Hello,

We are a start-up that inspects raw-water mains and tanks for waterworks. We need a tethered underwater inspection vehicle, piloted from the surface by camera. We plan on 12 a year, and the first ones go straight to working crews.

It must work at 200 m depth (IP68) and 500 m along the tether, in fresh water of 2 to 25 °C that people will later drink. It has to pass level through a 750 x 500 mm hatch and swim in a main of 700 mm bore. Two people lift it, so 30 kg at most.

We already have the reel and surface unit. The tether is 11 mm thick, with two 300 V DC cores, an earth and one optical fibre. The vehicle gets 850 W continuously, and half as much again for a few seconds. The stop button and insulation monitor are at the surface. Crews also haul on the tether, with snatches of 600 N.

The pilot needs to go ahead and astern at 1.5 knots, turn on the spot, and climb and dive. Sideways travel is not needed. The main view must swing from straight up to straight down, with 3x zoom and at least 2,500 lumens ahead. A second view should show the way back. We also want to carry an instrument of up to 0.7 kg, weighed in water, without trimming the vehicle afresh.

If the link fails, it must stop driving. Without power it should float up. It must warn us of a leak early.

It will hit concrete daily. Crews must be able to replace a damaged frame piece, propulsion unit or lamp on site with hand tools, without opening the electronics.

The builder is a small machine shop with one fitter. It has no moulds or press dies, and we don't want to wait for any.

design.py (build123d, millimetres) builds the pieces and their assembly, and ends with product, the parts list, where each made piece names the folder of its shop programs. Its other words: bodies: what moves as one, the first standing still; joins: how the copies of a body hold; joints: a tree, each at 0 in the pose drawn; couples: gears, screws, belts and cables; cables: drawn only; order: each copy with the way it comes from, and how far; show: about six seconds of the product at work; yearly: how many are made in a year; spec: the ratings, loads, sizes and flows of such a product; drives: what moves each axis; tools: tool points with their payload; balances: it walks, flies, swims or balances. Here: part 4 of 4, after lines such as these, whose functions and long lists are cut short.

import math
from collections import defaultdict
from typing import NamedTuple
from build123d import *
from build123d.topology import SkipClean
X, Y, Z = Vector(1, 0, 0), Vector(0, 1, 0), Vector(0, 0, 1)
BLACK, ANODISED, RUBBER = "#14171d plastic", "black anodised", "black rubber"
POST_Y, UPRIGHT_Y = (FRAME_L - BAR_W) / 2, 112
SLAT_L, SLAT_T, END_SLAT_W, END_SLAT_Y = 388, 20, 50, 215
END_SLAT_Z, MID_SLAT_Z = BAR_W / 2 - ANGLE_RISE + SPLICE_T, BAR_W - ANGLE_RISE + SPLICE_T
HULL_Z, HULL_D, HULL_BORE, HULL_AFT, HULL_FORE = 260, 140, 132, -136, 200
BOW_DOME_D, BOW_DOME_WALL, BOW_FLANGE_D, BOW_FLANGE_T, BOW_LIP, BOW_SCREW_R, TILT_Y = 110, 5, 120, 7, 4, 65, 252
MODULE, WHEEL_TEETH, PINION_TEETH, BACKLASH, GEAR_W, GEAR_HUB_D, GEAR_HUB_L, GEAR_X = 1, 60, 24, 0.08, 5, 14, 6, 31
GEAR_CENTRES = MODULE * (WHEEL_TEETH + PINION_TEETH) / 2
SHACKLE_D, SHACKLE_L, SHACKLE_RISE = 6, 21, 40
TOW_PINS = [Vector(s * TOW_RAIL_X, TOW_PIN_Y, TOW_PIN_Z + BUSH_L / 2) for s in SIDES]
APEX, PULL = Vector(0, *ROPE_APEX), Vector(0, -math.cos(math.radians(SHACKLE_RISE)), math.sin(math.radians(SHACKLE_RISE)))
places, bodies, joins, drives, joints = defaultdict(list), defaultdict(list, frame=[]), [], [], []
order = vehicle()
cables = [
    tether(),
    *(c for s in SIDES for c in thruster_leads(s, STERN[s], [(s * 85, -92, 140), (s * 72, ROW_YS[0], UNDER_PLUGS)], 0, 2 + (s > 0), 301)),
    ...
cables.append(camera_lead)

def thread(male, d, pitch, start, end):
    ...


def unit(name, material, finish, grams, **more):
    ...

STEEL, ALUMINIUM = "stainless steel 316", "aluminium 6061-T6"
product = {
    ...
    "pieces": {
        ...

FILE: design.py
        "Fibre converter": unit("fibre media converter with Ethernet switch and serial port, 12 V 3 W", "FR4", "green", 40),
        "Light engine": unit("LED light engine 48 V 15 W 1500 lm, dimmable, on a metal-core board", ALUMINIUM, "yellow plastic", 7),
        "Lamp glass": unit("toughened glass disc 42 x 4, ground to 0.1", "glass", "clear", 14),
        "Rear lamp": unit("subsea LED lamp 48 V 5 W 500 lm, 300 m, on a foot, with 6 mm lead", ALUMINIUM, ANODISED, 50),
        "Tow bridle": unit("wire rope bridle 3 mm with three thimbled eyes", STEEL, "stainless steel", 16, flexible=True),
        "Shackle": unit("D shackle 6 mm", STEEL, "stainless steel", 20,
                        threads=[thread(False, 6, 1, [SHACKLE_L, -SHACKLE_D, 0], [SHACKLE_L, -2 * SHACKLE_D, 0])]),
        "Shackle pin": unit("screw pin M6 of the D shackle", STEEL, "stainless steel", 7,
                            threads=[thread(True, 6, 1, [0, 0, -3 * SHACKLE_D], [0, 0, -4 * SHACKLE_D])]),
        "Mesh grip": unit("woven aramid cable grip for 11 mm cable, single eye", "PA6", "#10151c plastic",
                          25),  # PA6 for aramid
    },
    "bodies": dict(bodies),
    "joins": joins,
    "joints": joints + [
        {"name": "camera tilt", "type": "hinge", "on": "frame", "moves": "camera", "at": [0, TILT_Y, HULL_Z], "axis": [1, 0, 0],
         "range": [-90, 90]},
        {"name": "tilt pinion", "type": "hinge", "on": "frame", "moves": "pinion", "at": [-GEAR_X, TILT_Y - GEAR_CENTRES, HULL_Z],
         "axis": [1, 0, 0]}],
    "couples": [{"follows": "tilt pinion", "drive": "camera tilt", "ratio": -WHEEL_TEETH / PINION_TEETH,
                 "between": ["Tilt pinion-1", "Tilt wheel-1"]}],
    "drives": drives + [{"joint": "camera tilt", "by": ["Tilt motor-1", "Tilt motor shaft-1"], "rated": 0.6, "peak": 1, "speed": 40,
                         "brake": False}],
    "tools": [{"on": "Zoom camera-1", "at": [0, TILT_Y + 24, HULL_Z], "payload_kg": 0},
              {"on": "Mid slat-2", "at": [0, UPRIGHT_Y, MID_SLAT_Z + SLAT_T], "payload_kg": 0.7}],
    "balances": True,
    "cables": cables,
    "order": order,
    "show": [
        {"move": {"port lift propeller": 720, "starboard lift propeller": -720}, "seconds": 1.2, "steady": True},
        {"light": True, "seconds": 0.4},
        {"move": {"port stern propeller": 1080, "starboard stern propeller": -1080, "camera tilt": -80}, "seconds": 1.6},
        {"move": {"port stern propeller": 2160, "starboard stern propeller": 0, "port lift propeller": 1440,
                  "starboard lift propeller": -1440, "camera tilt": 80}, "seconds": 2},
        {"move": {"port stern propeller": 2880, "starboard stern propeller": -720, "camera tilt": 0}, "seconds": 1.2}],
    # This one weighs 23.1 kg with its cables and true foam, and floats level in fresh water with 1.7 N to spare.
    # Its weight hangs 44 mm under its buoyancy, which rights it with 9.9 N m; at 1.75 knots the bow rises about 11 degrees.
    # Each leg of the flat bridle carries 700 N when the tether snatches with 600 N, three times the weight.
    # The 7 kg hull pushes on its seat with 570 N when the frame is stopped from 0.9 m/s within 5 mm.
    "spec": {"grams": 21000, "volts": 300, "watts": 850, "ip": 68,
             "loads": [*({"on": f"Tow bush-{k + 1}", "newtons": 700, "way": (APEX - pin).normalized()} for k, pin in enumerate(TOW_PINS)),
                       {"on": "Hull tube-1", "newtons": 570, "way": Y},
                       {"on": "Propeller shaft-1", "newtons": 49, "way": Y}, {"on": "Propeller shaft-3", "newtons": 49, "way": -Z}]},
}
